**Background**

Builders of handling cells for foundries, press shops and car-body plants buy their robots from our catalogue. They need a floor-mounted six-axis heavy-payload industrial arm. It must lift castings, pressings and large grippers across a cell that now needs two machines. We build machine tools and have our own machining shop. We cannot finish gear flanks after hardening, and we cannot balance rotating parts.

**Goals**

- Carry 240 kg at a reach of 3750 mm, from the base's turning axis to the wrist centre. The load's centre may lie 250 mm ahead of the tool face and 200 mm beside its axis.
- Turn axes 1 to 6 at 100, 90, 90, 120, 110 and 160 degrees per second.
- Serve the whole circle round the base, with no dead sector.
- Return to a taught point within 0.2 mm.
- Cost no more than EUR 45,000 to make, at 400 a year.

**Constraints**

- The tool face follows ISO 9409-1 with a 160 mm bolt circle.
- The foundation plate exists. From the base's centre it has M24 threads at (±424, ±256) and (±256, ±424) mm, and 20 mm locating pins at (338, -338) and (-338, 338) mm.
- Customers set the robot up with a 2 t hall crane or a fork truck, so it may weigh 2000 kg at most.
- The existing control cabinet supplies 400 V three-phase and 24 V. It stands outside the cell.
- The robot works in dust, oil mist and splashing water, to IP65.
- Each axis must hold its load when the power fails, and must have a mechanical stop where its cables limit its travel.

# The design

**What the load asks of each axis**

1. **Load cases.** The load weighs 240 × 9.81 = 2354 N. Its centre lies up to √(500² + 200²) = 539 mm from the wrist centre, with the tool face 250 mm ahead of that centre. The links are 1562 mm from A2 to A3, then 1805 mm along the arm and 115 mm across it. Stretched out, the load stands 3.91 m from A2 and asks 9.2 kN·m there. The links' own weight adds an estimated 11.6 kN·m, so A2 faces about 21 kN·m.

**Holding up the shoulder**

2. **A gas-loaded cylinder carries half of A2's load.** Without help, the A2 motor would need 21,000 / (299 × 0.82) = 86 N·m, about twice what A1 and A3 use. A steel spring is the other choice. The pull must be 42 kN with the link arm upright and 56 kN with it level, 219 mm of stroke later. That is 64 N/mm, so the first 42 kN already takes 656 mm of deflection, between pins only 736 mm apart. Oil against three gas accumulators fits. At 185 bar, the 70 mm piston and 32 mm rod pull 18.5 × 3044 = 56 kN. On a 196 mm lever that gives back 11.0 kN·m. A disc bursts at 350 bar. At that pressure the barrel's 6 mm nose, which seals in the head, sees 35 × 70 / (2 × 6) = 204 MPa, against a yield of 355. A 4.5 mm nose would see 272 MPa, too much for a burst.

**Six drives from two motors**

3. **Cycloidal reducers sit at the joints, behind plain spur gears.** We cannot finish hardened flanks, so each mesh gets 0.2 mm of backlash. In a final gear stage of 142 mm radius, that would move the tool 5.6 mm at full reach. Ahead of A1's 32:1 cycloidal stage it moves it 0.18 mm. The reducers' main bearings also serve as the joint bearings.

4. **Two motor sizes serve six axes.** This follows from the cost target: two types to buy and stock. The main motor gives 45 N·m and the wrist motor 11 N·m, both at standstill. Both run to 4500 rpm and have a brake and resolver inside.

| Axis | Ratio | Motor rpm at target speed | Holding torque needed | Rated torque |
|---|---|---|---|---|
| A1 | 252 | 4210 | none | 7.0 kN·m |
| A2 | 299 | 4480 | about 10 kN·m | 11.0 kN·m |
| A3 | 284 | 4270 | about 8.3 kN·m | 9.0 kN·m |
| A4 | 224 | 4480 | 1.27 kN·m | 1.8 kN·m |
| A5 | 224 | 4100 | 1.27 kN·m | 1.8 kN·m |
| A6 | 141 | 3760 | 0.47 kN·m | 1.2 kN·m |

   The A2 and A3 loads include estimated link weights. The A4 to A6 loads are the payload's alone. Acceleration draws on the peaks, 2.5 times the rating.

**Driving a wrist from behind the elbow**

5. **Only one motor sits near the wrist.** Three 126 mm flanges do not fit in a 250 mm arm. The A6 motor lies inside the arm, on the wrist's axis. The A4 and A5 motors sit behind the elbow. Moving those 20 kg back by about 1.45 m saves A3 some 280 N·m.

6. **Two long shafts reach forward, each with a steady bearing.** They are 30.16 × 3 mm tubes, 1419 mm over their hubs. Between end supports alone, such a tube whirls near 2300 rpm, against 4480 in use. A bearing 785 mm ahead of A3 leaves a longest span of about 0.99 m, which whirls at about 4800 rpm even if its ends tilt freely. That is 7% above use. The short span beyond stiffens it, to an estimated 6000; the supports' give must be worked in before release. Splines with 4 mm of float at each end take up the length errors. Balancing is bought outside.

7. **The arm is split at 875 mm.** The steady seats then lie 90 mm behind a face that a tool can reach, not 455 mm deep in a one-piece arm. The front piece is aluminium A356, with 38% of iron's density, because it hangs far from A3.

**More than a full turn without a dead sector**

8. **A tipping pawl stops A1.** A fixed block as wide as the pawl's 72 mm head, met by a 56 mm lug at 298 mm radius, would cost 25 degrees and leave 335. The pawl tips from one buffer to the other and allows 370. Peak torque puts 17,500 / 0.298 = 59 kN on it. A2 and A3 have cast stops that meet buffers.

9. **The cables rise through A1.** They pass an 88 mm tube, with a loop in the base to share the twist. Those bound for the arm go on in a 44 mm conduit along the link arm.

**Castings, and what they ask of the shape**

10. **The large bodies are ductile iron sand castings.** At 400 a year the patterns are well used, and cored boxes hold motors, oil and cables. Weldments would need jigs and stress relief for every set. Walls are 18 mm in the column, 20 mm in the link arm and 10 mm in the arm. The main machined faces carry 4 mm of stock. The cored reducer pockets in the link arm stand 7 mm off the cases, so only the pilots are cut.

**Making**

- Base, column, link arm, arm, gear case, neck and swing housing: ductile iron, sand cast and milled or turned.
- Arm extension and both electrical boxes: aluminium A356, sand cast and milled, the boxes closed by O-rings.
- Spur gears: 16MnCr5, hobbed, hardened and tumbled, with ground bores and journals.
- Wrist shafts: 42CrMo4, turned and ground, hardened under their seals.
- Cylinder barrel and head: S355, turned. Rod: 42CrMo4, chromed. Piston: phosphor bronze.
- Bought: motors, reducers, bevel gears, bearings, seals, accumulators, buffers, sockets and screws.

**Assembly and service**

1. Fit the cable tube, pawl and connector box to the base. Screw the A1 reducer and stop segment under the column.
2. Lower the column by its two M20 eyes, screw it to the base and anchor the base. Four M24 threads take fork pockets.
3. Fit the A1 motor, then the link arm with its two reducers, and the A2 motor.
4. Fit the arm, the A3 motor, the long shafts and the extension.
5. Build the wrist on a bench, pressing on each gear while its shaft's other end is backed up. Run the A6 motor's leads through the arm and plug them in, then bolt the wrist on and fit the rear motors.
6. Pin on the counterbalance and charge it.
7. Pull in the rest of the harness, fill each oil room through its plugs and zero the axes with setting pins.

For service, motors come off from outside, except A6's, which comes out with the wrist.

**Check against the brief**

- **Payload 240 kg:** open. By calculation A2 and A3 hold it at about 90% of their rating, but the links' weight is estimated, so weigh the links before release.
- **Reach 3750 mm:** met as drawn, with 0.7 mm to spare, which the lengths' summed tolerances must not exceed. 380 + 1562 + √(1805² + 115²) = 3750.7 mm. A link arm of 1560 mm between its axes would miss it by 1.3 mm.
- **Speeds:** the ratios reach all six, with A2 and A4 at 4480 of 4500 rpm. Full speed under full load is to be tested: lifting at full stretch asks 10 × 1.57 / 0.82 = 19 kW of A2's motor, which is rated for 9.4 kW. That is twice its rating, and A3's like motor is asked for 8.3 × 1.57 / 0.82 = 16 kW. A4's is asked for 1.27 × 2.09 / 0.82 = 3.2 kW and A5's for 1.27 × 1.92 / 0.82 = 3.0 kW, against 2.9. But A2 crosses its whole 150 degrees in 150 / 90 = 1.7 s, and A3 its 280 in 3.1 s, so the motor's short-time torque and its heating over a work cycle decide. Its maker's curves must show 10,000 / (299 × 0.82) = 41 N·m at 4480 rpm for such a lift, and the wrist motor's 1270 / (224 × 0.82) = 6.9 N·m. If they don't, the motor that falls short must grow, at more cost and more mass, part of which A2 must carry; or may A2 and A3 lift the full load more slowly at full stretch, which is for the buyer to say?
- **Whole circle:** met, with 370 degrees.
- **Repeatability 0.2 mm:** to be tested. Reversing A1 can use up 0.18 mm on its own, plus its reducer's lost motion, so programs should approach from one side.
- **Tool face, foundation plate and supply:** the first two are met. The flange has the 160 mm circle, and the base has all ten holes. The motors and brakes suit the cabinet's 400 V and 24 V, but its drives must be checked for 32 A, and 88 A at peak, to each main motor.
- **Mass 2000 kg:** open until the robot is weighed. The estimate of 1800 kg leaves 200 kg for the thicker corner and any larger motors.
- **IP65:** to be tested. The hatch over the A1 motor has no cover, so that motor and its plugs must keep the water out themselves. A drain lies under it.
- **Holding and stops:** every motor has a brake, but holding is to be tested; A2's brake must bear about 10,000 / 299 = 33 N·m. The stops are there, but aren't shown to catch a full-speed run. A1, A2 and A3 have buffered stops, and a buffer hit at speed must be renewed. At full stretch the load alone brings 0.5 × 240 × (1.745 × 4.25)² = 6.6 kJ to A1's, whose buffer takes at most 59 × 0.018 = 1.1 kJ at peak torque. It needs a longer damper; A2's and A3's need the same sum. A5 stops on the neck. A4 and A6 have no mechanical stop. Their ±350 degrees is a control limit, and no cable passes either joint.
- **EUR 45,000:** not costed. Two motor sizes, sand castings and bought reducers serve it, but quotes and shop hours must be added up first.

Weak spots, both still open:

- The column's wall at A2 reaches an estimated 280 MPa at one corner, against a yield of 300. Strain gauges must confirm it. A break there would drop the arm and its load, so this corner must be thickened until it sees at most 300 / 1.5 = 200 MPa, and its fatigue worked out; the iron adds to the robot's mass. The model that follows has no thicker corner, no larger main motor and no longer damper for A1, and all three questions hold up its release.
- When the pawl lands on its iron anvil, the lug touches it only 3 mm above the lug's lower edge. The pawl's head still stands 35 mm above that edge, so the lug can't ride over it. But the anvil is as cast, and a few millimetres too low would put the head's middle below the edge, so it must be milled or the lug deepened.

design.py (build123d, millimetres) builds the pieces and their assembly, and ends with product, the parts list, where each made piece names the folder of its shop programs. Its other words: bodies: what moves as one, the first standing still; joins: how the copies of a body hold; joints: a tree, each at 0 in the pose drawn; stops: copies that meet at the end of a range; loops: pins that close a linkage; couples: gears, screws, belts and cables; followers: pushed along until they touch; springs: their two ends; cables: drawn only; order: each copy with the way it comes from, and how far; show: about six seconds of the product at work; stands: false if it is held, hung or bolted down; mounted: what a wall, door or bench holds; pushed: stays until it is moved on; part_of: the larger machine; yearly: how many are made in a year; spec: the ratings, loads, sizes and flows of such a product; drives: what moves each axis; tools: tool points with their payload; tolerances: datums, sizes and fits that matter, by piece. Part 1 of 6:

FILE: design.py
import math
from collections import namedtuple
from functools import cache

from build123d import *


# ---------------------------------------------------------------- axes
SHOULDER_X, SHOULDER_Z = 380, 780  # A2, forward of A1 and above the floor
LINK_LENGTH = 1562  # A2 to A3
ARM_RISE, ARM_LENGTH = 115, 1805  # A3 to the A4 axis, and along it to the wrist centre
BARREL_R, HEAD_R = 245, 186  # the link arm's ends at A2 and A3
HAND_LENGTH = 250  # wrist centre to the tool face
A1_POSE, A2_POSE, A3_POSE = -35, -115, 87  # the base's front is -y; A2 -90 is upright, A3 90 square to the link arm

COLUMN = Rot(0, 0, -90 - A1_POSE)
SHOULDER = COLUMN * Pos(SHOULDER_X, 0, SHOULDER_Z)
LINK = SHOULDER * Rot(0, A2_POSE + 90, 0)
ELBOW = LINK * Pos(0, 0, LINK_LENGTH)
ARM = ELBOW * Rot(0, A3_POSE - 90, 0)
TUBE = ARM * Pos(0, 0, ARM_RISE)
WRIST = TUBE * Pos(ARM_LENGTH, 0, 0)

# ---------------------------------------------------------------- shop sizes
PITCH = {3: 0.5, 4: 0.7, 5: 0.8, 6: 1, 8: 1.25, 10: 1.5, 12: 1.75, 16: 2, 20: 2.5, 24: 3}
CORE_DRILL = {3: 2.5, 4: 3.3, 5: 4.2, 6: 5, 8: 6.8, 10: 8.5, 12: 10.2, 16: 14, 20: 17.5, 24: 21}
CLEAR = {3: 3.4, 4: 4.5, 5: 5.5, 6: 6.6, 8: 9, 10: 11, 12: 13.5, 16: 17.5, 20: 22, 24: 26}
HEAD = {3: 5.5, 4: 7, 5: 8.5, 6: 10, 8: 13, 10: 16, 12: 18, 16: 24, 20: 30}  # ISO 4762
SOCKET = {3: 2.5, 4: 3, 5: 4, 6: 5, 8: 6, 10: 8, 12: 10, 16: 14, 20: 17}
COUNTERBORE = {4: 8, 5: 10, 6: 11, 8: 15, 10: 18, 12: 20, 16: 26}
STOCK = 4  # left on a casting's machined faces
DRAFT = 1.5
LEAD = 0.5  # lead-in chamfer
Lead = namedtuple("Lead", "length angle")
EDGE, RING_RAMP, LIP_RAMP, SEAL_RAMP = Lead(LEAD, 45), Lead(2, 30), Lead(2, 20), Lead(4, 20)  # that chamfer, and the ramps that lead an O-ring, a shaft seal and a hydraulic seal onto its face
PLAY, TIGHT = 0.04, 0.03  # off a shaft that slides in, and onto a pressed seat
PILOT_PLAY, SNUG = 0.1, 0.01  # off the pilot of a motor, reducer or housing; off the N7 seat of a bearing, or onto its k6 journal


def facing(way, origin=(0, 0, 0)):
    """The plane through origin that looks this way. Its first axis is y when it looks along x, else x."""
    normal = Vector(*[(1 if way[0] == "+" else -1) * (way[1] == k) for k in "XYZ"])
    return Plane(origin, x_dir=(0, 1, 0) if way[1] == "X" else (1, 0, 0), z_dir=normal)


def polar(radius, angle):
    return radius * math.cos(math.radians(angle)), radius * math.sin(math.radians(angle))


def rise(lead):
    return round(lead.length * math.tan(math.radians(lead.angle)), 6)


def ring(radius, angles, first=0):
    """Spots on a bolt circle: so many evenly spaced from first, or at the angles listed."""
    return [polar(radius, first + a) for a in ([360 * k / angles for k in range(angles)] if isinstance(angles, int) else angles)]


def arcs(middles, count, step):
    """The angles of groups of count screws, step apart."""
    return [middle + step * (k - (count - 1) / 2) for middle in middles for k in range(count)]


def turned(outline, face=Plane.XY):
    """A body of revolution about the normal of face. outline: (radius, height) or (radius, height, fillet)."""
    with BuildPart() as body:
        with BuildSketch(Plane.XZ):
            add(rounded(outline))
        revolve(axis=Axis.Z)
    return body.part.moved(face.location)


def sector(outline, face, start, end):
    """What lies of such a body between two angles."""
    with BuildPart() as body:
        with BuildSketch(Plane.XZ):
            add(rounded(outline))
        revolve(axis=Axis.Z, revolution_arc=end - start)
    return body.part.moved(face.location * Rot(0, 0, start))


def rounded(outline, radius=0):
    """A face from corners (u, v) or (u, v, fillet)."""
    with BuildSketch() as sketch:
        turn = sum(a[0] * b[1] - a[1] * b[0] for a, b in zip(outline, [*outline[1:], outline[0]]))
        Polygon(*[corner[:2] for corner in outline[:: 1 if turn > 0 else -1]], align=None)
        for corner in outline:
            if size := corner[2] if len(corner) > 2 else radius:
                fillet(sketch.vertices().sort_by_distance((*corner[:2], 0))[0], size)
    return sketch.sketch


def oblong(u0, v0, u1, v1, radius=0):
    return rounded(square(u0, v0, u1, v1), radius)


def prism(sketch, face, low, high):
    """The sketch, laid on face, from height low to high."""
    with BuildPart() as body:
        with BuildSketch(face.offset(low)):
            add(sketch)
        extrude(amount=high - low)
    return body.part


def drum(face, d, low, high, at=(0, 0), d_high=None):
    return turned([(0, low), (d / 2, low), ((d_high or d) / 2, high), (0, high)], face.shift_origin(face.from_local_coords(at)))


def inset(corners, by):
    """The polygon with each side moved inward."""
    turn = math.copysign(1, sum(a[0] * b[1] - a[1] * b[0] for a, b in zip(corners, [*corners[1:], corners[0]])))
    moved = []
    for before, at, after in zip([corners[-1], *corners], corners, [*corners[1:], corners[0]]):
        a, b = (Vector(p[1] - q[1], q[0] - p[0]).normalized() * turn for p, q in ((before, at), (at, after)))
        moved.append(tuple(Vector(at[:2]) + (a + b) * (by / (1 + a.dot(b))))[:2])
    return moved


def pad(face, corners, foot, top, slope=12, radius=4):
    """A cast pad whose top has these corners, and whose sides spread toward its foot."""
    spread = inset(corners, -abs(top - foot) * math.tan(math.radians(slope)))
    with BuildPart() as body:
        for height, outline in ((foot, spread), (top, corners)):
            with BuildSketch(face.offset(height)):
                add(rounded(outline, radius))
        loft(ruled=True)
    return body.part


def square(u0, v0, u1, v1):
    return [(u0, v0), (u1, v0), (u1, v1), (u0, v1)]


def flipped(spots):
    """The same spots, seen from the other side."""
    return [(u, -v) for u, v in spots]


def on(frame, face, height=0, spots=((0, 0),), turn=0):
    """Places whose z is the normal of face."""
    return [frame * face.location * Pos(*spot, height) * Rot(0, 0, turn) for spot in spots]


def curve(points):
    """A smooth function through (u, value) points: the natural cubic spline."""
    u, v = zip(*points)
    h = [b - a for a, b in zip(u, u[1:])]
    carry, bend = [0.0], [0.0]
    for k in range(1, len(h)):
        pivot = 2 * (h[k - 1] + h[k]) - h[k - 1] * carry[-1]
        carry.append(h[k] / pivot)
        bend.append((6 * ((v[k + 1] - v[k]) / h[k] - (v[k] - v[k - 1]) / h[k - 1]) - h[k - 1] * bend[-1]) / pivot)
    bend.append(0.0)
    for k in range(len(h) - 1, 0, -1):
        bend[k] -= carry[k] * bend[k + 1]

    def value(at):
        k = min(max(sum(at > x for x in u) - 1, 0), len(h) - 1)
        a, b = (u[k + 1] - at) / h[k], (at - u[k]) / h[k]
        return a * v[k] + b * v[k + 1] + ((a**3 - a) * bend[k] + (b**3 - b) * bend[k + 1]) * h[k] ** 2 / 6

    return value


def column_of(rows, k):
    return curve([(row[0], row[k]) for row in rows])


def crowned(face, corners, crowns, radii):
    """A four-sided section on face: each side from one corner to the next bows through its crown point, and the corners are rounded."""
    spot = lambda p: face.from_local_coords(tuple(p))
    sides = []
    for k, crown in enumerate(crowns):
        a, b = Vector(corners[k]), Vector(corners[k - 3])
        control = 2 * Vector(crown) - (a + b) / 2 if crown else (a + b) / 2
        first, last = min(radii[k] / (b - a).length, 0.3), 1 - min(radii[k - 3] / (b - a).length, 0.3)
        blend = lambda s, t: a * (1 - s) * (1 - t) + control * (s + t - 2 * s * t) + b * s * t
        sides.append((a, blend(first, first), blend(first, last), blend(last, last)))
    edges = []
    for (_, start, control, end), (corner, following, *_) in zip(sides, [*sides[1:], sides[0]]):
        edges += [Edge.make_bezier(spot(start), spot(control), spot(end)), Edge.make_bezier(spot(end), spot(corner), spot(following))]
    return Wire(edges)


# Machined features. Heights are measured along the normal of face, which points at the spindle.
Seat = namedtuple("Seat", "name face d low high cored spots fit lead", defaults=(0, [(0, 0)], False, EDGE))  # round; cored: the diameter that is open already
Groove = namedtuple("Groove", "name face d low high bore spots")  # for a circlip in a bore
Boss = namedtuple("Boss", "name face d low high outer")  # a spigot: all between d and outer is cut away
BackFace = namedtuple("BackFace", "name face d low high outer")  # the far side of a flange, from d outward
Flat = namedtuple("Flat", "name face corners low high radius", defaults=(10,))  # u0, v0, u1, v1
Channel = namedtuple("Channel", "name face corners low high radius width")  # for a sealing cord, along an oblong
Drilled = namedtuple("Drilled", "name face d low high spots fit", defaults=([(0, 0)], False))  # fit: reamed
Tapped = namedtuple("Tapped", "name face d low high spots pitch through", defaults=([(0, 0)], None, False))


def core_drill(hole):
    """Diameter and floor of the drilled hole under a thread."""
    pitch = hole.pitch or PITCH[hole.d]
    return round(hole.d - pitch, 2) if hole.pitch else CORE_DRILL[hole.d], hole.low - (0 if hole.through else math.ceil(3 * pitch))


def cutter(f):
    """The solids that a feature takes away."""
    if isinstance(f, Flat):
        return [prism(oblong(*f.corners, f.radius), f.face, f.low, f.high)]
    if isinstance(f, Channel):
        outer, inner = (rounded(inset(square(*f.corners), by), f.radius - by) for by in (-f.width / 2, f.width / 2))
        return [prism(outer - inner, f.face, f.low, f.high)]
    if isinstance(f, BackFace):
        return [turned(square(f.d / 2, f.low, f.outer / 2, f.high), f.face)]
    if isinstance(f, Boss):
        return [turned([(f.d / 2, f.low), (f.outer / 2, f.low), (f.outer / 2, f.high), (f.d / 2 - LEAD, f.high), (f.d / 2, f.high - LEAD)], f.face)]
    outline = [(0, f.low), (f.d / 2, f.low), (f.d / 2, f.high), (0, f.high)]
    if isinstance(f, Tapped) and not f.through:
        d, floor = core_drill(f)
        outline[:1] = [(0, floor), (d / 2, floor), (d / 2, f.low)]
    elif getattr(f, "fit", False):
        lead = getattr(f, "lead", EDGE)
        outline[2:3] = [(f.d / 2, f.high - lead.length), (f.d / 2 + rise(lead), f.high)]
    cut = turned(outline)
    return [cut.moved(f.face.location * Pos(*spot)) for spot in f.spots]


def machine(features):
    """Cuts the features from the part that is being built: faces, then fits, then holes."""
    stage = lambda f: 2 if isinstance(f, (Drilled, Tapped, Groove, Channel)) else int(getattr(f, "fit", False))
    for k in range(3):
        if cuts := [cut for f in features if stage(f) == k for cut in cutter(f)]:
            add(cuts, mode=Mode.SUBTRACT, clean=False)


def threads(features):
    """The tapped holes among the features, as product lists them."""
    spot = lambda f, at, height: [round(v, 3) for v in f.face.from_local_coords((*at, height))]
    return [{"male": False, "d": f.d, "pitch": f.pitch or PITCH[f.d], "from": spot(f, at, f.high), "to": spot(f, at, f.low)} for f in features if isinstance(f, Tapped) for at in f.spots]


UP, DOWN, LEFT, RIGHT, FRONT, REAR = (facing(way) for way in ("+Z", "-Z", "+Y", "-Y", "+X", "-X"))  # RIGHT: (x, z); LEFT: (x, -z); FRONT: (y, z); REAR: (y, -z)

# A pilot centres each flange joint, and a pin clocks it, which stands half in each piece.
# The pin's free half is a diamond: its lands lie along the bolt circle, so its hole may be 0.2 nearer to the pilot or further off
Pin = namedtuple("Pin", "d length")
SMALL_DOWEL, LARGE_DOWEL, LONG_DOWEL = Pin(8, 20), Pin(12, 30), Pin(8, 36)
Clip = namedtuple("Clip", "d thick groove slot width lug hole gap")  # DIN 471 and 472
PINION_CLIP, IDLER_CLIP, A1_PINION_CLIP = Clip(20, 1.2, 19, 1.3, 2.6, 4, 2, 3.6), Clip(12, 1, 11.5, 1.1, 1.8, 3.3, 1.7, 3.3), Clip(45, 1.75, 42.5, 1.85, 4.7, 6.7, 2.5, 5.6)
PLATE_CLIP, STEADY_CLIP, NECK_CLIP = Clip(32, 1.2, 33.7, 1.3, 3.2, 5.4, 2.5, 6.6), Clip(42, 1.75, 44.5, 1.85, 4.1, 5.9, 2.5, 7.1), Clip(62, 2, 65, 2.15, 5.5, 7.3, 2.5, 8.1)


def dowel_hole(face, height, spot, pin=SMALL_DOWEL, depth=None):
    return Drilled("Dowel", face, pin.d, height - (depth or pin.length / 2 + 1), height, [spot], True)


def setting_hole(face, d, height, depth, spot):
    """One of a pair. A pin slides through both where the axis has its mastering angle, from which the resolver's turns are counted"""
    return Drilled("Setting pin", face, d, height - depth, height, [spot], True)


def clip_groove(clip, face, height, spots=((0, 0),)):
    return Groove("Circlip groove", face, clip.groove, height, height + clip.slot, clip.d, spots)


# ---------------------------------------------------------------- motors and reducers (bought), and the faces that take them
Motor = namedtuple("Motor", "flange body length pilot circle screw shaft stub stator")
Stator = namedtuple("Stator", "d gap low high")  # its diameter and that of the air gap; from the flange to the ends of its windings
MAIN_STATOR, WRIST_STATOR = Stator(162, 112, -205, -22), Stator(93, 58, -124, -24)  # the main one's iron is 155 long, and gives 49 N m at 16 kPa
MAIN_MOTOR = Motor(192, 180, 310, 180, 215, 12, 32, 58, MAIN_STATOR)
WRIST_MOTOR = Motor(126, 116, 200, 110, 130, 8, 19, 28, WRIST_STATOR)
MOTOR_FLANGE, MOTOR_SPIGOT = 14, 4
PINION_REACH, LONG_REACH = 160, 205  # a main motor's flange to the middle of its pinion's teeth
MODULE, PINION_TEETH = 2, 18  # all spur gears
BACKLASH, SPLINE_PLAY = 0.1, 0.08

# A main reducer along its axis, from the carrier's side: where the carrier's face, the case's flange and the case's face lie.
Reducer = namedtuple("Reducer", "carrier_face flange face outside body pilot carrier case_screw case_spots carrier_screw carrier_spots first_crank planet pins motor_face reach dowel case_dowel carrier_dowel setting")
A2_GEAR = Reducer(75, 20, -5, 243, 212, 204, 170, 16, ring(227, 20, 9), 16, ring(150, arcs((30, 150, 270), 6, 11)), 30, 84, 64, 108, PINION_REACH, LARGE_DOWEL, polar(227, 0), polar(150, 90), polar(190, 90))
A3_GEAR = Reducer(-95, -125, -150, 183, 161, 160, 144, 10, ring(171, 30), 12, ring(131, arcs((90, 210, 330), 8, 9)), 90, 64, 80, -55, LONG_REACH, SMALL_DOWEL, polar(171, 6), polar(131, 30), polar(152, 90))
Plug = namedtuple("Plug", "d length collar socket")  # DIN 908
LARGE_PLUG, SMALL_PLUG, PLUG_PITCH = Plug(18, 12, 23, 8), Plug(12, 11, 17, 6), 1.5
# The stops of A2 and A3 are cast lugs that meet buffers end on. They bear the drives' peak torques; a buffer that is hit at speed is renewed
Buffer = namedtuple("Buffer", "d length")
BUFFER, LARGE_BUFFER, BUFFER_STUD = Buffer(50, 35), Buffer(56, 50), 12
SUPPORT_BEARING = (30, 42, 7)  # 61806
CASE_PILOT, LINK_PILOT, CARRIER_PILOT, CARRIER_PILOT_D = 14, 24, 6, 200  # three lengths, and a diameter


def case_back(gear):
    """Where a main reducer's case ends, just before its planet wheels."""
    return gear.motor_face - gear.reach + 8


def motor_spots(motor, at=(0, 0), turn=0):
    return [(at[0] + u, at[1] + v) for u, v in ring(motor.circle / 2, 4, 45 + turn)]


def carrier_seat(name, gear, inner, outer, roof):
    """What is cut on both sides of the wall that carries a main reducer and its motor. inner looks at the reducer."""
    face, motor = -gear.carrier_face, gear.motor_face
    return [
        Seat(f"{name} carrier face", inner, 2 * gear.body + 12, face, face + STOCK + 2, MAIN_MOTOR.pilot - 10),
        Seat(f"{name} carrier pilot", inner, CARRIER_PILOT_D, face - CARRIER_PILOT - 1, face, MAIN_MOTOR.pilot - 10, fit=True),
        Drilled(f"{name} carrier screws", inner, CLEAR[gear.carrier_screw], -motor - STOCK - 1, face, flipped(gear.carrier_spots)),
        dowel_hole(inner, face, *flipped([gear.carrier_dowel]), gear.dowel),
        setting_hole(inner, 8, face, face + motor + STOCK + 1, *flipped([gear.setting])),
        Seat(f"{name} motor face", outer, roof, motor, motor + STOCK + 2, MAIN_MOTOR.pilot - 10),
        Seat(f"{name} motor pilot", outer, MAIN_MOTOR.pilot, -face + CARRIER_PILOT, motor, MAIN_MOTOR.pilot - 10, fit=True),
    ]


def tangent(face, radius, angle, height, way):
    """The plane that looks along a circle on face, at this place on it: anticlockwise (way 1) or clockwise."""
    return Plane(face.from_local_coords((*polar(radius, angle), height)), face.z_dir, face.from_local_coords(polar(way, angle + 90)) - face.origin)


def buffer_hole(seat):
    return Tapped("Buffer", seat, BUFFER_STUD, -BUFFER_STUD - 3, 0)


def lifting_thread(d, face_d, height, depth, spots, stock=STOCK + 2, through=True):
    """For an eye bolt or a fork pocket, which is taken off once the robot stands"""
    return [Seat("Lifting face", UP, face_d, height, height + stock, 0, spots), Tapped("Lifting thread", UP, d, height - depth, height, spots, through=through)]


def plug_seat(name, face, height, spots, wall, plug=LARGE_PLUG):
    """Every gear has an oil room of its own with two plugs: one fills or drains it, the other gives the level and lets the air out."""
    return [Seat(f"{name} plug face", face, plug.collar + 3, height - 1, height + 4, 0, spots), Tapped(f"{name} plug", face, plug.d, height - wall - 2, height - 1, spots, PLUG_PITCH, True)]


# ---------------------------------------------------------------- base frame
PLATE_HALF, PLATE_FLAT, PLATE_TOP, FOOT_HEIGHT = 455, 265, 27, 9
BASE_TOP, BASE_DECK = 312, 268  # the top flange's two faces
BELL = [(212.5, 255), (222, 213), (243, 176), (271, 143), (302, 114), (335, 90), (382, 59), (432, PLATE_TOP - 2)]
BELL_INSIDE = [(185, 232), (197, 193), (220, 156), (248, 121), (282, 90), (317, 64), (354, 39), (372, 18)]
NECK_TOP_R, BASE_BORE = 210, 86
ANCHORS = [(sx * a, sy * b) for a, b in ((424, 256), (256, 424)) for sx in (1, -1) for sy in (1, -1)]
LOCATORS = [(338, -338), (-338, 338)]
RIB_Y, RIB_X, RIB_TOP, RIB_THICK = 180, 433, 87, 18
WINDOW = (238, -60, 280, 60)
PORCH_Y, PORCH_HALF, PORCH_TOP, PORCH_WALL = 410, 150, 238, 16  # carries the connector box
CONNECTOR_BOX, PORCH_FOOT, BASE_EARTH = (-140, -230, 140, -46), PLATE_TOP + 14, (106, -100)
HOOD_SCREW_INSET = 9.5
PORCH_SCREWS = inset(square(*CONNECTOR_BOX), HOOD_SCREW_INSET)
FORK_SPOTS, FORK_FACE = [(x, y) for x in (-400, 400) for y in (-60, 60)], 62  # two M24 on each side, between the ribs, take the fork pockets
A1_CARRIER_R, A1_CARRIER_SPOTS, CABLE_TUBE_D, CABLE_TUBE_FOOT = 180, ring(140, 16), 100, 282
A1_CARRIER_DOWEL, A1_SETTING_R, BASE_SETTING, COLUMN_SETTING = polar(140, 101.25), 235, 50, 100
PORCH_WINDOW, DRAIN_Z, DRAIN_AT, DRAIN_FACE = (-95, 62, 95, 204), 288, (66, 27), 208
# The lug of the column's stop segment tips a pawl over, from one buffer to the other, and so stops A1 after more than a full turn
# The lug's upright flank meets the pawl's round head at its middle, so it can't cam it down. Once the buffer has given a third, 3.5 degrees of A1
# further on, the head lies on an iron anvil and still stands 35 above the lug's lower edge. The drive's peak is 59 kN there, and 55 MPa in the pin.
A1_OVERRUN, STOP_LUG_Y, STOP_LUG_HALF = 5, 28, 28  # past half a turn; the lug's middle, and its half width where it meets the pawl
PAWL_Y, PAWL_Z, PAWL_THICK, PAWL_PIN_D, CRADLE_HALF = 298, 268, 32, 25, 38
PAWL_HUB, PAWL_TIP, PAWL_HEAD, PAWL_CROWN, PAWL_LENGTH = 26, 8, 36, 14, 144  # its flanks run toward a circle of PAWL_TIP; the head is cut off PAWL_CROWN above its middle
PAWL_X = -polar(STOP_LUG_Y, A1_OVERRUN)[0]
PAWL_TILT = round(math.degrees(math.asin((polar(PAWL_Y, A1_OVERRUN)[1] + polar(STOP_LUG_HALF, A1_OVERRUN)[0] + PAWL_HEAD) / PAWL_LENGTH)), 2)
PAWL_AXIS = facing("+Y", (PAWL_X, PAWL_Y, PAWL_Z))
PAWL_FLANK = PAWL_TILT - math.degrees(math.asin((PAWL_HUB - PAWL_TIP) / PAWL_LENGTH))
PAWL_SEATS = [tangent(PAWL_AXIS, 66, side * PAWL_FLANK - 90, 0, -side).offset(-PAWL_HUB - BUFFER.length) for side in (1, -1)]
CRADLE_REACH, CRADLE_WALL, CRADLE_TOP, PAWL_BOSS_TOP, SEAT_LENGTH, ANVIL_SLOPE = 152, 56, 338, PAWL_Z + 32, 96, 30


def base_plate():
    a, b = PLATE_HALF, PLATE_FLAT
    return [(a, -b), (a, b), (b, a), (-b, a), (-a, b), (-a, -b), (-b, -a), (b, -a)]


def bell(rim, points, foot):
    with BuildPart() as body:
        with BuildSketch(Plane.XZ):
            with BuildLine():
                Spline(rim, *points)
                Polyline(points[-1], foot, (0, foot[1]), (0, rim[1]), rim)
            make_face()
        revolve(axis=Axis.Z)
    return body.part


@cache
def base_outside():
    with BuildPart() as body:
        add(pad(UP, inset(base_plate(), 0.5), FOOT_HEIGHT, PLATE_TOP, DRAFT, 8))
        add(bell((NECK_TOP_R, BASE_TOP + STOCK), BELL, (BELL[-1][0], FOOT_HEIGHT + 2)))
        for quarter in range(4):
            turn = Rot(0, 0, 90 * quarter)
            corner = [(PLATE_HALF - 1, 218), (PLATE_HALF - 1, PLATE_FLAT - 0.5), (392, 327), (332, 267), (380, 218)]
            feet = [corner, [p[::-1] for p in corner]] if quarter % 2 == 0 else [[*corner[:2], *[p[::-1] for p in (corner[1], corner[0], corner[4])], corner[4]]]
            add([pad(DOWN, flipped(foot), -FOOT_HEIGHT, STOCK, DRAFT, 6).moved(turn) for foot in feet])
        for x in (1, -1):
            add([pad(UP, square(x * 250, y - RIB_THICK / 2, x * RIB_X, y + RIB_THICK / 2), PLATE_TOP - 4, RIB_TOP, 4) for y in (RIB_Y, -RIB_Y)])
        add([drum(UP, 66, PLATE_TOP - 4, FORK_FACE + STOCK, spot, 64) for spot in FORK_SPOTS])
        add(pad(UP, square(-PORCH_HALF, 120, PORCH_HALF, PORCH_Y + STOCK), PLATE_TOP - 4, PORCH_TOP, 1.2, 12))
        add(pad(UP, square(190, -12, A1_SETTING_R + 13, 12), 140, BASE_TOP + STOCK, DRAFT).moved(Rot(0, 0, BASE_SETTING)))
        with BuildPart() as cradle:
            add(pad(UP, square(PAWL_X - CRADLE_REACH, PAWL_Y - CRADLE_WALL / 2, PAWL_X + CRADLE_REACH, PAWL_Y + CRADLE_WALL / 2), PLATE_TOP + 10, CRADLE_TOP, 1.2, 6))
            foot, rim = (Vector(PAWL_HUB + BUFFER.length, along).rotate(Axis.Z, -PAWL_FLANK) for along in (0, SEAT_LENGTH))
            half = [foot, rim, rim + polar(60, ANVIL_SLOPE)]
            add(prism(rounded([(side * p.X, -p.Y) for side in (1, -1) for p in half[::side]]), PAWL_AXIS, -40, 40), mode=Mode.SUBTRACT)
        add(pad(UP, square(PAWL_X - 32, PAWL_Y - CRADLE_HALF, PAWL_X + 32, PAWL_Y + CRADLE_HALF + 2), PORCH_TOP - 4, PAWL_BOSS_TOP, DRAFT, 8))
    return body.part


@cache
def base_rooms():
    with BuildPart() as room:
        add(bell((179, BASE_DECK - STOCK), BELL_INSIDE, (374, -40)))
        add(drum(UP, BASE_BORE, 200, BASE_TOP + 40))
        add(prism(oblong(-PORCH_HALF + 34, 100, PORCH_HALF - 34, PORCH_Y - PORCH_WALL, 12), UP, PLATE_TOP + 10, PORCH_TOP - PORCH_WALL))
        add(prism(oblong(*PORCH_WINDOW, 16), RIGHT, -PORCH_Y - 40, -300))
        add([prism(oblong(*WINDOW, 16), UP, 90, 215).moved(Rot(0, 0, turn)) for turn in (0, 180)])
    return [room.part]


BASE_CUTS = [
    *[Flat("Feet", DOWN, (x * 200, y * 200, x * 470, y * 470), 0, STOCK + 1) for x in (1, -1) for y in (1, -1)],
    Seat("Deck", DOWN, 320, -BASE_DECK, -BASE_DECK + STOCK + 1, BASE_BORE - 4),
    Seat("Top face", UP, 2 * NECK_TOP_R + 10, BASE_TOP, BASE_TOP + STOCK + 1, BASE_BORE - 4),
    Seat("Carrier pilot", UP, 2 * A1_CARRIER_R, BASE_TOP - CARRIER_PILOT, BASE_TOP, BASE_BORE - 4, fit=True),
    Seat("Cable tube seat", UP, CABLE_TUBE_D, CABLE_TUBE_FOOT, BASE_TOP - CARRIER_PILOT, BASE_BORE - 4, fit=True, lead=RING_RAMP),
    dowel_hole(UP, BASE_TOP - CARRIER_PILOT, A1_CARRIER_DOWEL, LARGE_DOWEL),
    Seat("Setting face", UP, 52, BASE_TOP, BASE_TOP + STOCK + 1, 0, [polar(A1_SETTING_R, BASE_SETTING)]),
    setting_hole(UP, 10, BASE_TOP, 16, polar(A1_SETTING_R, BASE_SETTING)),
    Drilled("Drain", UP, 12, DRAIN_Z, BASE_TOP - CARRIER_PILOT, [DRAIN_AT]),
    Drilled("Drain", FRONT, 12, DRAIN_AT[0] - 7, DRAIN_FACE, [(DRAIN_AT[1], DRAIN_Z)]),
    Tapped("Drain plug", FRONT, LARGE_PLUG.d, DRAIN_FACE - 12, DRAIN_FACE + 4, [(DRAIN_AT[1], DRAIN_Z)], PLUG_PITCH),
    Flat("Pawl slot", UP, (PAWL_X - 42, PAWL_Y - PAWL_THICK / 2 - 0.3, PAWL_X + 42, PAWL_Y + PAWL_THICK / 2 + 0.3), PAWL_Z - PAWL_HUB - 2, PAWL_Z + 34),
    Flat("Pawl slot", UP, (PAWL_X - 42, PAWL_Y + CRADLE_HALF, PAWL_X + 42, PAWL_Y + CRADLE_HALF + 26), PAWL_Z - PAWL_HUB - 2, PAWL_Z + 34),
    Drilled("Pawl pin", PAWL_AXIS, PAWL_PIN_D, -CRADLE_HALF - 4, CRADLE_HALF, fit=True),
    *map(buffer_hole, PAWL_SEATS),
    Drilled("Carrier screws", UP, CLEAR[16], BASE_DECK - 1, BASE_TOP - CARRIER_PILOT, A1_CARRIER_SPOTS),
    Seat("Anchor spot faces", UP, 48, PLATE_TOP - 1, PLATE_TOP + 3, 0, ANCHORS),
    Seat("Anchor holes", DOWN, CLEAR[24], -PLATE_TOP - 2, 0, 0, flipped(ANCHORS)),
    Drilled("Locating holes", DOWN, 20, -PLATE_TOP - 2, 0, flipped(LOCATORS), True),
    *lifting_thread(24, 54, FORK_FACE, FORK_FACE - FOOT_HEIGHT + 1, FORK_SPOTS),
    Flat("Box face", LEFT, (-PORCH_HALF - 16, -PORCH_TOP - 4, PORCH_HALF + 16, -PORCH_FOOT), PORCH_Y, PORCH_Y + 2 * STOCK + 1),
    Tapped("Box screws", LEFT, 6, PORCH_Y - 14, PORCH_Y, PORCH_SCREWS),
    Tapped("Earth screw", LEFT, 6, PORCH_Y - PORCH_WALL - 4, PORCH_Y, [BASE_EARTH]),
]


def make_base_frame():
    with BuildPart() as base:
        add(base_outside())
        add(base_rooms(), mode=Mode.SUBTRACT)
        machine(BASE_CUTS)
    return base.part


# ---------------------------------------------------------------- rotating column: x forward, A1 at the origin
RING_R, RING_FACE, RING_TOP, RING_PILOT_R = 249, 403, 452, 212
A1_CASE_SPOTS, A1_CASE_DOWEL = ring(235, 18, 10), polar(235, 0)
SEGMENT_R, SEGMENT_ENDS = (RING_R + 2, 278), (-17, 26)  # the stop segment, and its pad on the column
SEGMENT_SCREWS, SEGMENT_DOWELS = (ring(sum(SEGMENT_R) / 2, angles) for angles in ((-12, 4, 20), (-4, 12)))
TURRET = [(RING_R, RING_FACE - STOCK), (RING_R, RING_TOP, 6), (205, 462, 40), (150, 494, 40), (0, 494)]
GEAR_ROOM = [(206, RING_FACE - 30), (206, 432, 8), (182, 444), (135, 470, 10), (0, 470)]
COLUMN_WALL, COLUMN_CROWN = 18, 0.0006
COLUMN_ROWS = [  # x; near and far side; bottom and top
    (-648, -132, 50, 715, 806), (-620, -148, 72, 660, 840), (-560, -152, 95, 634, 855), (-445, -153, 135, 590, 868), (-330, -150, 168, 542, 874), (-250, -148, 186, 500, 876),
    (-170, -146, 196, 452, 876), (-60, -143, 198, 436, 876), (30, -134, 198, 436, 876), (120, -104, 190, 436, 872), (200, -36, 170, 446, 860), (262, 30, 140, 470, 840)]
CHEEK_R, CHEEK_OUT, CHEEK_RIM = 250, 200, 42  # the rim round the motor keeps the cheek from twisting
KEEL = [(575, 612), (500, 553), (410, 508), (300, 472), (190, 448), (70, 470), (70, 860)]
HAUNCH, HAUNCH_ENDS = [(210, 447), (RING_R - 1, 447), (283, 486), (210, 486)], (24, 68)  # leads the keel into the turret without a crevice
CHEEK_BANDS = [(282, -10, 48, 102, 182), (268, -44, -6, 82, 188), (255, 68, 96, 78, 184)]  # radius, from and to which angle, from and to which y
PIVOT_X, PIVOT_Z, PIVOT_Y, PIVOT_BOSS_D = -556, 755, -176, 156
PIVOT_D, FAR_BOSS_Y, KEEPER_SPOTS = 60, 118, ring(40, 2)  # the pin goes through both walls
A1_CENTRES, A1_WHEEL_Z = MODULE * (PINION_TEETH + 142) / 2, 422
A1_MOTOR_AT, A1_MOTOR_FACE = (-A1_CENTRES, 0), A1_WHEEL_Z + PINION_REACH
HATCH = (-318, -120, 10, 146)  # over the A1 motor
BOX_PAD, BOX_PAD_TOP, PAD_BEAD = (-510, -90, -346, 134), 886, (866, 874)
BOX = (-502, -82, -353, 132)  # the resolver converter's box
BOX_SCREWS = inset(square(*BOX), HOOD_SCREW_INSET)
BOARD_AT, BOARD_SIZE, BOARD_HOLES = (-428, 36), (120, 130), [(x, y) for x in (-54, 54) for y in (-59, 59)]
BOARD_SPOTS = [(BOARD_AT[0] + x, BOARD_AT[1] + y) for x, y in BOARD_HOLES]
BOARD_SOCKETS = [(13 * k, -46) for k in range(-3, 4)]  # six resolvers, and the data lead
BOX_WAY = (-470, -66, -386, -32)
CONDUIT_HOLE, CONDUIT_HOLE_D = Plane((102, -110, 540), x_dir=(0, 0, 1), z_dir=(*polar(1, -68), 0)), 92
SWING_R, SWING_Y = 320, -12  # what the link arm's horn and heel sweep
SHOULDER_STOP_R, SHOULDER_STOP_ANGLE, SHOULDER_STOP_Y, SHOULDER_LUG = 281, 189, -58, 50
SEAL_SEAT = (120, 472, 485)
SIDE_PAD_Y = -256
A2_INNER, A2_OUTER = facing("-Y", (SHOULDER_X, 0, SHOULDER_Z)), facing("+Y", (SHOULDER_X, 0, SHOULDER_Z))
PIVOT = facing("-Y", (PIVOT_X, 0, PIVOT_Z))
A2_MOTOR_TURN = -8
FAR_WAY, FAR_WAY_D = facing("+Y", (-10, 0, 760)), 56  # for the A2 motor's leads
COLUMN_EARTH = (A1_MOTOR_AT[0] + 104, -28)
A1_PLUGS = [(UP, TURRET[-1][1], [(-24, 118)], 24), (LEFT, RING_R - 5, [(41, -432)], 58)]  # face, height, spots and wall
PINION_SUPPORT, PINION_SUPPORT_Z = (45, 85, 19), 106  # 6209, so far from the motor's flange: the A1 pinion meshes on one side only
CLAMP_Z, CLAMP_SPOTS_A1 = 506, [(-18, -76), (-18, 76)]  # the harness is clamped over the cable tube
CHEEK_EYE, TAIL_EYE = (SHOULDER_X, 134, 1030), (-575, -30, 845)  # two M20 swivel eyes lift the robot, folded, or the column by itself
FAR_PIVOT = facing("+Y", (PIVOT_X, 0, PIVOT_Z))
SHOULDER_SEATS = [tangent(A2_INNER, SHOULDER_STOP_R, SHOULDER_STOP_ANGLE, -SHOULDER_STOP_Y, way).offset(SHOULDER_LUG / 2) for way in (1, -1)]


def column_shell(wall=0):
    near, far, bottom, top = (column_of(COLUMN_ROWS, k) for k in (1, 2, 3, 4))
    first, last = COLUMN_ROWS[0][0] + wall * 1.6, COLUMN_ROWS[-1][0] - wall * 1.6
    sections = []
    for x in [first, first + 14, first + 36, *[first + 36 + (last - first - 36) * k / 15 for k in range(1, 16)]]:
        y0, y1 = near(x) + wall, far(x) - wall
        low, high = lambda y: bottom(x) + wall * 1.15 + COLUMN_CROWN * y * y, lambda y: top(x) - wall * 1.1 - COLUMN_CROWN * y * y
        middle = (y0 + y1) / 2
        sections.append(crowned(FRONT.offset(x), [(y0, low(y0)), (y1, low(y1)), (y1, high(y1)), (y0, high(y0))], [(middle, low(middle)), None, (middle, high(middle)), None], [28 - wall * 0.6] * 4))
    return Solid.make_loft(sections)


def cheek(low, high, inset_low, inset_high):
    """The wall that carries A2: round about the axis, with a keel that runs down to the turret."""
    with BuildPart() as body:
        for y, by in ((low, inset_low), (high, inset_high)):
            rim = lambda angle: Vector(SHOULDER_X, SHOULDER_Z) + polar(CHEEK_R - by, angle)
            keel = inset([tuple(rim(-30))[:2], *KEEL, tuple(rim(125))[:2]], by)[1:-1]
            with BuildSketch(RIGHT.offset(-y)):
                with BuildLine():
                    ThreePointArc(rim(-30), rim(45), rim(125))
                    Polyline(rim(125), *keel[:-4:-1])
                    Spline(*keel[-3::-1], rim(-30))
                make_face()
        loft(ruled=True)
    return body.part


def keel_haunch():
    with BuildPart() as haunch:
        add(sector(HAUNCH, UP, *HAUNCH_ENDS))
        split(bisect_by=LEFT.offset(CHEEK_OUT + 2), keep=Keep.BOTTOM)
    return haunch.part


def cheek_band(radius, start, end, low, high):
    with BuildPart() as band:
        with BuildSketch(Plane.XY):
            add(rounded([(CHEEK_R - 20, -low + 10), (radius, -low, 5), (radius - 4, -high, 5), (CHEEK_R - 20, -high - 4)]))
        revolve(axis=Axis((0, 0, 0), (0, 1, 0)), revolution_arc=end - start)
    return band.part.moved(Pos(SHOULDER_X, 0, SHOULDER_Z) * Rot(0, -start, 0) * Rot(180, 0, 0))


def swing_room(grow=0):
    """What the link arm sweeps, and the gap for the A2 reducer."""
    inner = -A2_GEAR.carrier_face + STOCK - grow
    barrel = turned([(0, inner), (BARREL_R + 11 + grow, inner, 8), (BARREL_R + 14 + grow, -SWING_Y - grow), (SWING_R + grow, -SWING_Y - grow, 4), (SWING_R + 4 + grow, 260), (0, 260)], A2_INNER)
    upright = prism(rounded([(130 - grow, 740 - grow), (10 - grow, 930), (10 - grow, 1100), (400, 1100), (400, 740 - grow)]), RIGHT, inner, 260)
    return [barrel, upright]


@cache
def column_outside():
    with BuildPart() as body:
        add(column_shell())
        for cut in swing_room():
            add(cut, mode=Mode.SUBTRACT)
        add(turned([(0, RING_FACE - STOCK), *TURRET]))
        add(cheek(A2_GEAR.carrier_face - STOCK - 0.5, CHEEK_OUT + 4, 0, 12))
        add(keel_haunch())
        for band in CHEEK_BANDS:
            add(cheek_band(*band))
        add(drum(PIVOT, PIVOT_BOSS_D + 4, 120, -PIVOT_Y + STOCK, d_high=PIVOT_BOSS_D - 4))
        add(pad(UP, square(*BOX_PAD), 836, BOX_PAD_TOP + STOCK, -6, 8))
        add(pad(UP, inset(square(*BOX_PAD), -4), *PAD_BEAD, -20, 12))
        add(pad(FRONT, square(14, 458, 108, 514), 215, 304, 3, 10))  # for a range limiter
        add(drum(FAR_PIVOT, 114, 60, FAR_BOSS_Y + STOCK, d_high=110))
        add(drum(UP, 128, 445, 500, A1_MOTOR_AT))
        add(sector([(RING_R - 30, RING_FACE - STOCK + 0.5), (SEGMENT_R[1], RING_FACE - STOCK + 0.5), (SEGMENT_R[1], RING_TOP - 2, 6), (RING_R - 30, RING_TOP + 9)], UP, *SEGMENT_ENDS))
        add(prism(rounded([(BARREL_R + 7, -SWING_Y - 30), (BARREL_R + 7, 96, 8), (SWING_R + 16, 110), (SWING_R + 16, -SWING_Y - 30)]), Plane.XZ, -SHOULDER_LUG / 2, SHOULDER_LUG / 2).moved(A2_INNER.location * Rot(0, 0, SHOULDER_STOP_ANGLE)))
        add(pad(RIGHT, square(-118, 440, -24, 468), 190, -SIDE_PAD_Y, 3, 5))  # for a cable guide
        add(pad(RIGHT, square(-142, 447, -110, 461), 190, -SIDE_PAD_Y - 6, 3, 4))
        add(pad(UP, [(108, -204), (188, -202), (192, -138), (140, -150)], 434, 446, -12, 5))  # zeroing lug
    return body.part


@cache
def column_rooms():
    pedestal = facing("+Z", (*A1_MOTOR_AT, 0))
    recess = cheek(A2_GEAR.motor_face + STOCK, CHEEK_OUT + 30, CHEEK_RIM + 14, CHEEK_RIM + 10)
    with BuildPart() as tub:
        add(column_shell(COLUMN_WALL))
        add(prism(oblong(*HATCH, 30), UP, 800, 930))
        add(prism(oblong(*BOX_WAY, 14), UP, 800, 930))
        for wall in [*swing_room(COLUMN_WALL), cheek(A2_GEAR.carrier_face + 2, CHEEK_OUT + 40, 14, 12), turned([(0, RING_FACE), *[(r + 0.5, z + 0.5, *rest) for r, z, *rest in TURRET[:-1]], (0, TURRET[-1][1] + 0.5)])]:
            add(wall, mode=Mode.SUBTRACT)
        add(turned([(0, 440), (64, 440), (64, 500), (124, A1_MOTOR_FACE - 32, 6), (124, A1_MOTOR_FACE - 3), (116, A1_MOTOR_FACE - 2), (115, A1_MOTOR_FACE + STOCK), (0, A1_MOTOR_FACE + STOCK)], pedestal), mode=Mode.SUBTRACT)
        add([drum(PIVOT, PIVOT_D + 40, 100, 160), drum(FAR_PIVOT, PIVOT_D + 50, 60, 100), *[drum(UP, 24, 490, CLAMP_Z + 2, spot, 20) for spot in CLAMP_SPOTS_A1]], mode=Mode.SUBTRACT)
        add(drum(UP, 48, TAIL_EYE[2] - 35, TAIL_EYE[2] + 10, TAIL_EYE[:2], 56), mode=Mode.SUBTRACT)
        add(drum(FAR_WAY, FAR_WAY_D, 150, 230))
        add(turned([(0, -50), (CONDUIT_HOLE_D / 2, -50), (CONDUIT_HOLE_D / 2 + 2, 30), (0, 30)], CONDUIT_HOLE))
    with BuildPart() as gears:
        add(turned([(0, RING_FACE - 30), *GEAR_ROOM]))
        add(drum(UP, CABLE_TUBE_D + 8, 460, 510))
        add(drum(pedestal, PINION_SUPPORT[1] + 25, 444, 480), mode=Mode.SUBTRACT)
        cored = PINION_SUPPORT[1] / 2 - STOCK
        add(turned([(0, 430), (cored, 430), (cored, 478), (50, 486), (50, 505), (85, A1_MOTOR_FACE - 34), (85, A1_MOTOR_FACE + 20), (0, A1_MOTOR_FACE + 20)], pedestal))
    return [tub.part, gears.part, recess + drum(A2_OUTER, MAIN_MOTOR.pilot - 10, 40, 150)]


def sunk(spots, origin):
    return [(origin[0] + u, origin[1] + v) for u, v in spots]


CHEEK_EYE_CUTS = lifting_thread(20, 44, CHEEK_EYE[2], 38, [CHEEK_EYE[:2]], through=False)
COLUMN_CUTS = [
    Seat("A1 face", DOWN, 2 * SEGMENT_R[1] + 12, -RING_FACE, -RING_FACE + STOCK + 1, 404),
    Seat("A1 pilot", DOWN, 2 * RING_PILOT_R, -RING_FACE - CASE_PILOT - 1, -RING_FACE, 404, fit=True, lead=RING_RAMP),
    Seat("Pinion bearing", DOWN, PINION_SUPPORT[1], -482, -428, PINION_SUPPORT[1] - 2 * STOCK, [A1_MOTOR_AT]),
    dowel_hole(DOWN, -RING_FACE, A1_CASE_DOWEL, LARGE_DOWEL),
    setting_hole(DOWN, 10, -RING_FACE, 60, polar(A1_SETTING_R, -COLUMN_SETTING)),
    Tapped("A1 case screws", DOWN, 16, -RING_FACE - 30, -RING_FACE, flipped(A1_CASE_SPOTS)),
    Tapped("Segment screws", DOWN, 16, -RING_FACE - 31, -RING_FACE, flipped(SEGMENT_SCREWS)),
    *[dowel_hole(DOWN, -RING_FACE, spot, LARGE_DOWEL) for spot in flipped(SEGMENT_DOWELS)],
    Seat("Seal seat", DOWN, SEAL_SEAT[0], -SEAL_SEAT[2], -GEAR_ROOM[-1][1], CABLE_TUBE_D + 4, fit=True),
    *carrier_seat("A2", A2_GEAR, A2_INNER, A2_OUTER, 332),
    Tapped("A2 motor screws", A2_OUTER, 12, A2_GEAR.motor_face - 20, A2_GEAR.motor_face, motor_spots(MAIN_MOTOR, turn=A2_MOTOR_TURN)),
    Seat("Pivot face", PIVOT, PIVOT_BOSS_D + 10, -PIVOT_Y, -PIVOT_Y + STOCK + 1),
    Seat("Pivot bore", PIVOT, PIVOT_D, 99, -PIVOT_Y, fit=True),
    Seat("Keeper face", FAR_PIVOT, 104, FAR_BOSS_Y, FAR_BOSS_Y + STOCK + 1),
    Seat("Pivot bore", FAR_PIVOT, PIVOT_D, 59, FAR_BOSS_Y, fit=True),
    Tapped("Keeper screws", FAR_PIVOT, 8, FAR_BOSS_Y - 16, FAR_BOSS_Y, KEEPER_SPOTS),
    Tapped("Buffers", SHOULDER_SEATS[1], BUFFER_STUD, -SHOULDER_LUG - 1, 0, through=True),
    Seat("Clamp faces", UP, 26, CLAMP_Z, CLAMP_Z + 3, 0, CLAMP_SPOTS_A1),
    Tapped("Clamp screws", UP, 6, CLAMP_Z - 12, CLAMP_Z, CLAMP_SPOTS_A1),
    Tapped("Guide holes", RIGHT, 8, -SIDE_PAD_Y - 14, -SIDE_PAD_Y + 1, [(-90, 454), (-40, 454)]),
    Seat("A1 motor face", UP, 234, A1_MOTOR_FACE, A1_MOTOR_FACE + STOCK + 1, MAIN_MOTOR.pilot - 14, [A1_MOTOR_AT]),
    Seat("A1 motor pilot", UP, MAIN_MOTOR.pilot, A1_MOTOR_FACE - MOTOR_SPIGOT - 2, A1_MOTOR_FACE, MAIN_MOTOR.pilot - 14, [A1_MOTOR_AT], True),
    Tapped("A1 motor screws", UP, 12, A1_MOTOR_FACE - 20, A1_MOTOR_FACE, motor_spots(MAIN_MOTOR, A1_MOTOR_AT)),
    Tapped("Earth screw", UP, 6, A1_MOTOR_FACE - 12, A1_MOTOR_FACE, [COLUMN_EARTH]),
    Flat("Box face", UP, (BOX_PAD[0] - 14, BOX_PAD[1] - 14, BOX_PAD[2] + 14, BOX_PAD[3] + 14), BOX_PAD_TOP, BOX_PAD_TOP + STOCK + 1),
    Tapped("Box screws", UP, 6, BOX_PAD_TOP - 14, BOX_PAD_TOP, BOX_SCREWS),
    Tapped("Board posts", UP, 4, BOX_PAD_TOP - 10, BOX_PAD_TOP, BOARD_SPOTS),
    Drilled("Water drain", LEFT, 12, 150, 200, [(-115, -479)]),  # at the lowest point under the hatch
    *[cut for plug in A1_PLUGS for cut in plug_seat("A1", *plug)],
    *lifting_thread(20, 44, TAIL_EYE[2], 36, [TAIL_EYE[:2]], stock=14),
    *CHEEK_EYE_CUTS,
]


def make_rotating_column():
    with BuildPart() as column:
        add(column_outside())
        for room in column_rooms():
            add(room, mode=Mode.SUBTRACT)
        machine(COLUMN_CUTS)
    return column.part


# ---------------------------------------------------------------- link arm: A2 at the origin, A3 above it
LINK_WALL, FLOOR_WALL, LINK_EDGE, LINK_INNER_EDGE, LINK_SPAN, LINK_INNER_CROWN = 20, 16, 10, 32, 280, 36

LINK_WIDTH = [(115, 216, 220), (210, 168, 180), (300, 144, 151), (400, 132, 133), (500, 125, 125), (700, 118, 118), (950, 115, 115), (1200, 122, 122), (1300, 137, 137), (1400, 160, 160), (1500, 180, 180)]  # height, to the front, to the rear
LINK_FACES = [  # height; the outer face at LINK_SPAN to the rear, on the crown and to the front; the inner face
    (-270, -250, -135, -80, -22), (-100, -300, -232, -132, -22), (70, -310, -325, -200, -28), (240, -292, -368, -250, -42), (410, -284, -392, -282, -78), (580, -302, -412, -302, -117),
    (750, -312, -422, -312, -148), (920, -314, -424, -314, -166), (1090, -306, -417, -306, -180), (1260, -300, -408, -300, -184), (1430, -286, -396, -286, -172), (1600, -252, -362, -252, -160), (1770, -190, -262, -190, -160)]
HEEL_X, HEEL_Z, HEEL_R = -200, -8, 70  # the counterbalance's pin
HEEL_REAR = [(-170, 176), (-120, 216), (-65, 254), (-5, 270), (55, 251)]  # height, to the rear
BALANCER_Y, FORK_GAP, HEEL_RELIEF_Y = -220, 80, -140
LOWER_OPENING, LOWER_FLOOR = (62, -72, 124, 126), -87  # centre and half axes
UPPER_OPENING, UPPER_FLOOR = (3, 1542, 157, 181), -295
LINK_BOSSES = [(1124, -446, 12, 2), (1029, -442, 8, 2), (959, -441, 8, 2), (881, -438, 8, 1), (745, -437, 12, 2)]  # height, top, thread, how many
BOSS_SPREAD = 35
LINK_RECESSES = [(1284, -392), (286, -354)]  # height and floor of the flats for cable clips
RECESS_OUTLINES = [[(-52, -10), (-30, -74), (30, -74), (52, -10), (26, 48), (-26, 48)], [(-58, -6), (-28, -54), (28, -54), (58, -6), (32, 66), (-32, 66)]]
BRACKET_X, BRACKET_Z, BRACKET_Y, BRACKET_SPREAD = 25, -50, -130, 22
LINK_EARTH, SPARE_SCREW = (BRACKET_X + 47, BRACKET_Z), (BRACKET_X - 47, BRACKET_Z)
A2_RANGE, A3_RANGE = (-130, 20), (-120, 160)
LUG_ENDS, LUG_REACH = [SHOULDER_STOP_ANGLE + 90 + end for end in A2_RANGE], SHOULDER_LUG / 2 + LARGE_BUFFER.length  # the column's lug at both ends of the range, and from there to a horn's flank
HORN, HORN_TOP, HORN_HOLE = [(200, 0), (306, 0, 4), (306, 24, 24), (160, 96)], 86, polar(266, -38)  # the forward stop of A2: outward, and from its flank
HEEL_HORN = [polar(228, 140), polar(312, 140), polar(312, 128), polar(300, 112)]  # the backward one
ELBOW_LUG = [(62, 1364), (134, 1334), (118, 1296), (46, 1326)]
LUG_Y = -141
STOP_EAR, ELBOW_STOP_R, ELBOW_STOP_Y = (14, 30), 226, -166  # the angles of the arm's ear, and where it meets the buffers
ELBOW_SEATS = [tangent(facing("-Y", (0, 0, LINK_LENGTH)), ELBOW_STOP_R, ear + 90 - end, -ELBOW_STOP_Y, way).offset(-BUFFER.length) for ear, end, way in zip(STOP_EAR, A3_RANGE[::-1], (1, -1))]
PILOT_DEPTH = 32  # a reducer's pilot is bored right through into the cored room behind it
PIN_D, HEEL_RECESS_D, HEEL_RECESS_Y, HEEL_CAP_CIRCLE = 50, 112, -288, 38
HEEL, HEAD_FACE = facing("-Y", (HEEL_X, 0, HEEL_Z)), facing("+Y", (0, 0, LINK_LENGTH))
HEEL_CAP_SPOTS = ring(HEEL_CAP_CIRCLE, 2, 100)
LINK_PLUGS = [(RIGHT, -LOWER_FLOOR, [(70, -150), (140, -12)]), (RIGHT, -UPPER_FLOOR, [(112, LINK_LENGTH - 70), (112, LINK_LENGTH + 70)])]


def link_section(z, front, rear, inset):
    back, crown, fore, inner = (column_of(LINK_FACES, k)(z) for k in (1, 2, 3, 4))
    outer_y = lambda x: crown + inset * 1.15 + (fore - back) / 2 * x / LINK_SPAN + ((fore + back) / 2 - crown) * (x / LINK_SPAN) ** 2
    inner_y = lambda x: inner - inset - LINK_INNER_CROWN * (x / LINK_SPAN) ** 2
    middle = (front - rear) / 2
    corners = [(-rear, outer_y(-rear)), (front, outer_y(front)), (front, inner_y(front)), (-rear, inner_y(-rear))]
    return crowned(Plane.XY.offset(z), corners, [(middle, outer_y(middle)), None, (middle, inner_y(middle)), None], [LINK_EDGE + inset / 2] * 2 + [LINK_INNER_EDGE - inset / 2] * 2)


def link_shell(inset=0):
    """The link arm's flowing body, or with an inset the room in it."""
    barrel, head = BARREL_R - inset, HEAD_R - inset
    rim = [polar(barrel, a)[::-1] for a in range(-84, 20, 14)]
    crown = [(LINK_LENGTH + z, x) for x, z in (polar(head, a) for a in (0, 18, 35, 52, 68, 84))]
    fore = curve([*rim[-3:], *[(z, f - inset) for z, f, _ in LINK_WIDTH], *crown[:2]])
    aft = curve([rim[1], *HEEL_REAR, *[(z, r) for z, _, r in LINK_WIDTH], *crown[:2]])
    rows = [(z, x, x if inset or z < HEEL_REAR[0][0] else aft(z)) for z, x in rim]
    rows += [(z, fore(z), fore(z) if inset else aft(z)) for z in range(125, 1501, 72)] + [(z, x, x) for z, x in crown]
    return Solid.make_loft([link_section(*row, inset) for row in rows], ruled=bool(inset))


def opening(sizes, grow=0):
    x, z, wide, high = sizes
    with BuildSketch() as hole:
        with Locations((x, z)):
            Ellipse(wide + grow, high + grow)
    return hole.sketch


def boss_spots(z, count):
    return [(0, z)] if count == 1 else [(-BOSS_SPREAD, z), (BOSS_SPREAD, z)]


def fork_slot(grow=0):
    """The room in which the counterbalance's rod and its eye swing, and the relief under the heel."""
    near, far = -BALANCER_Y - FORK_GAP / 2 - grow, -BALANCER_Y + FORK_GAP / 2 + grow
    slot = rounded([(-340, 150 + grow), (-128 + grow, 56 + grow, 50 + grow), (-112 + grow, -120), (-340, -120)])
    toe, back = HEEL_Z - HEEL_R + grow, HEEL_X - HEEL_R - 3 + grow
    relief = rounded([(-340, 60), (back, 60), (back, toe, HEEL_R - grow), (-30 + grow, toe, 40 + grow), (70 + grow, -300), (-340, -300)])
    return [prism(slot, RIGHT, near, far), prism(relief, RIGHT, -HEEL_RELIEF_Y - grow, 420)]


def link_recesses(grow=0):
    return [pad(RIGHT, [(u, z + v) for u, v in inset(corners, -grow)], -floor + 42, -floor - grow * 1.4, 36, 10) for (z, floor), corners in zip(LINK_RECESSES, RECESS_OUTLINES)]


def lug_sweep(grow=0):
    """What the column's lug and its buffers pass through over the range of A2. Its rear end is the heel horn's flank."""
    section = square(BARREL_R + 3 - grow, -10, 350, 116 + grow)
    return [sector(section, RIGHT, *LUG_ENDS), prism(rounded(section), Plane.XZ, 0, LUG_REACH + grow).moved(RIGHT.location * Rot(0, 0, LUG_ENDS[0]))]


def buffer_rooms(grow=0):
    return [drum(seat, BUFFER.d + 4 + 2 * grow, -2 * grow, BUFFER.length + 18 + grow) for seat in ELBOW_SEATS]


def gear_pocket(gear, face, floor):
    """The cored room for a reducer's case and planet wheels. It stands 7 off the case, more than the casting strays; only the pilot has stock."""
    relief, land, mouth = gear.pilot + 1, gear.face - PILOT_DEPTH + STOCK + 1, gear.face + STOCK + 20
    return turned([(0, floor), (gear.pilot - 8, floor), (relief, case_back(gear) - 6), (relief, land - 5), (gear.pilot - STOCK, land), (gear.pilot - STOCK, mouth), (0, mouth)], face)


def link_outside(shell):
    with BuildPart() as body:
        add(shell)
        add(drum(LEFT, 2 * BARREL_R - 9, -80, A2_GEAR.face + STOCK))
        add(drum(HEAD_FACE, 2 * HEAD_R - 9, -215, A3_GEAR.face + STOCK))
        add([prism(rounded(HORN), UP, HORN_TOP - LARGE_BUFFER.d, HORN_TOP).moved(RIGHT.location * Rot(0, 0, LUG_ENDS[1]) * Pos(0, LUG_REACH)), pad(RIGHT, HEEL_HORN, 130, 28, 4, 6)])
        add(pad(LEFT, flipped(ELBOW_LUG), -222, LUG_Y, 3, 6))
        for seat in ELBOW_SEATS:
            add(prism(oblong(ELBOW_STOP_Y - LUG_Y, -29, 50, 29, 6), seat, -36, 2))
        for z, top, d, count in LINK_BOSSES:
            for x, _ in boss_spots(z, count):
                half = d + 6
                add(pad(RIGHT, [(x - half + 4, z), (x, z - half - 12), (x + half - 4, z), (x, z + half + 12)], 404, -top, 10))
        add([*link_recesses(), *buffer_rooms(), drum(HEEL, HEEL_RECESS_D, -HEEL_RECESS_Y + 2, 360)], mode=Mode.SUBTRACT)
        for cut in [*fork_slot(), *lug_sweep()]:
            add(cut, mode=Mode.SUBTRACT)
    return body.part


@cache
def link_rooms():
    with BuildPart() as room:
        add(link_shell(LINK_WALL))
        add(drum(RIGHT, 2 * BARREL_R + 30, -20, -LOWER_FLOOR), mode=Mode.SUBTRACT)
        add(drum(HEAD_FACE, 2 * HEAD_R + 10, UPPER_FLOOR, -100), mode=Mode.SUBTRACT)
        for wall in [*fork_slot(LINK_WALL), *link_recesses(LINK_WALL), drum(HEEL, 150, 132, 420), *buffer_rooms(14), *lug_sweep(FLOOR_WALL)]:
            add(wall, mode=Mode.SUBTRACT)
        add(prism(opening(LOWER_OPENING), RIGHT, -LOWER_FLOOR, 400))
        add(prism(opening(UPPER_OPENING), RIGHT, -UPPER_FLOOR, 440))
        add(pad(RIGHT, square(BRACKET_X - 62, BRACKET_Z - 14, BRACKET_X + 62, BRACKET_Z + 14), -LOWER_FLOOR - 5, -BRACKET_Y + 2, 4, 6), mode=Mode.SUBTRACT)
    return [room.part, gear_pocket(A2_GEAR, LEFT, LOWER_FLOOR + FLOOR_WALL), gear_pocket(A3_GEAR, HEAD_FACE, UPPER_FLOOR + FLOOR_WALL)]


def case_seat(name, gear, face):
    """The face, pilot and bolt ring that take a main reducer's case."""
    return [
        Seat(f"{name} face", face, 2 * gear.outside + 10, gear.face, gear.face + STOCK + 2, 2 * gear.pilot - 20),
        Seat(f"{name} pilot", face, 2 * gear.pilot, gear.face - PILOT_DEPTH, gear.face, 2 * gear.pilot - 14, fit=True, lead=RING_RAMP),
        dowel_hole(face, gear.face, gear.case_dowel, gear.dowel),
        Tapped(f"{name} case screws", face, gear.case_screw, gear.face - 2 * gear.case_screw, gear.face, gear.case_spots),
    ]


LUG_SIDE = Plane((125, -176, 1310), z_dir=(1, 0, -0.42))
BRACKET_SPOTS = [(BRACKET_X - BRACKET_SPREAD, BRACKET_Z), (BRACKET_X + BRACKET_SPREAD, BRACKET_Z)]
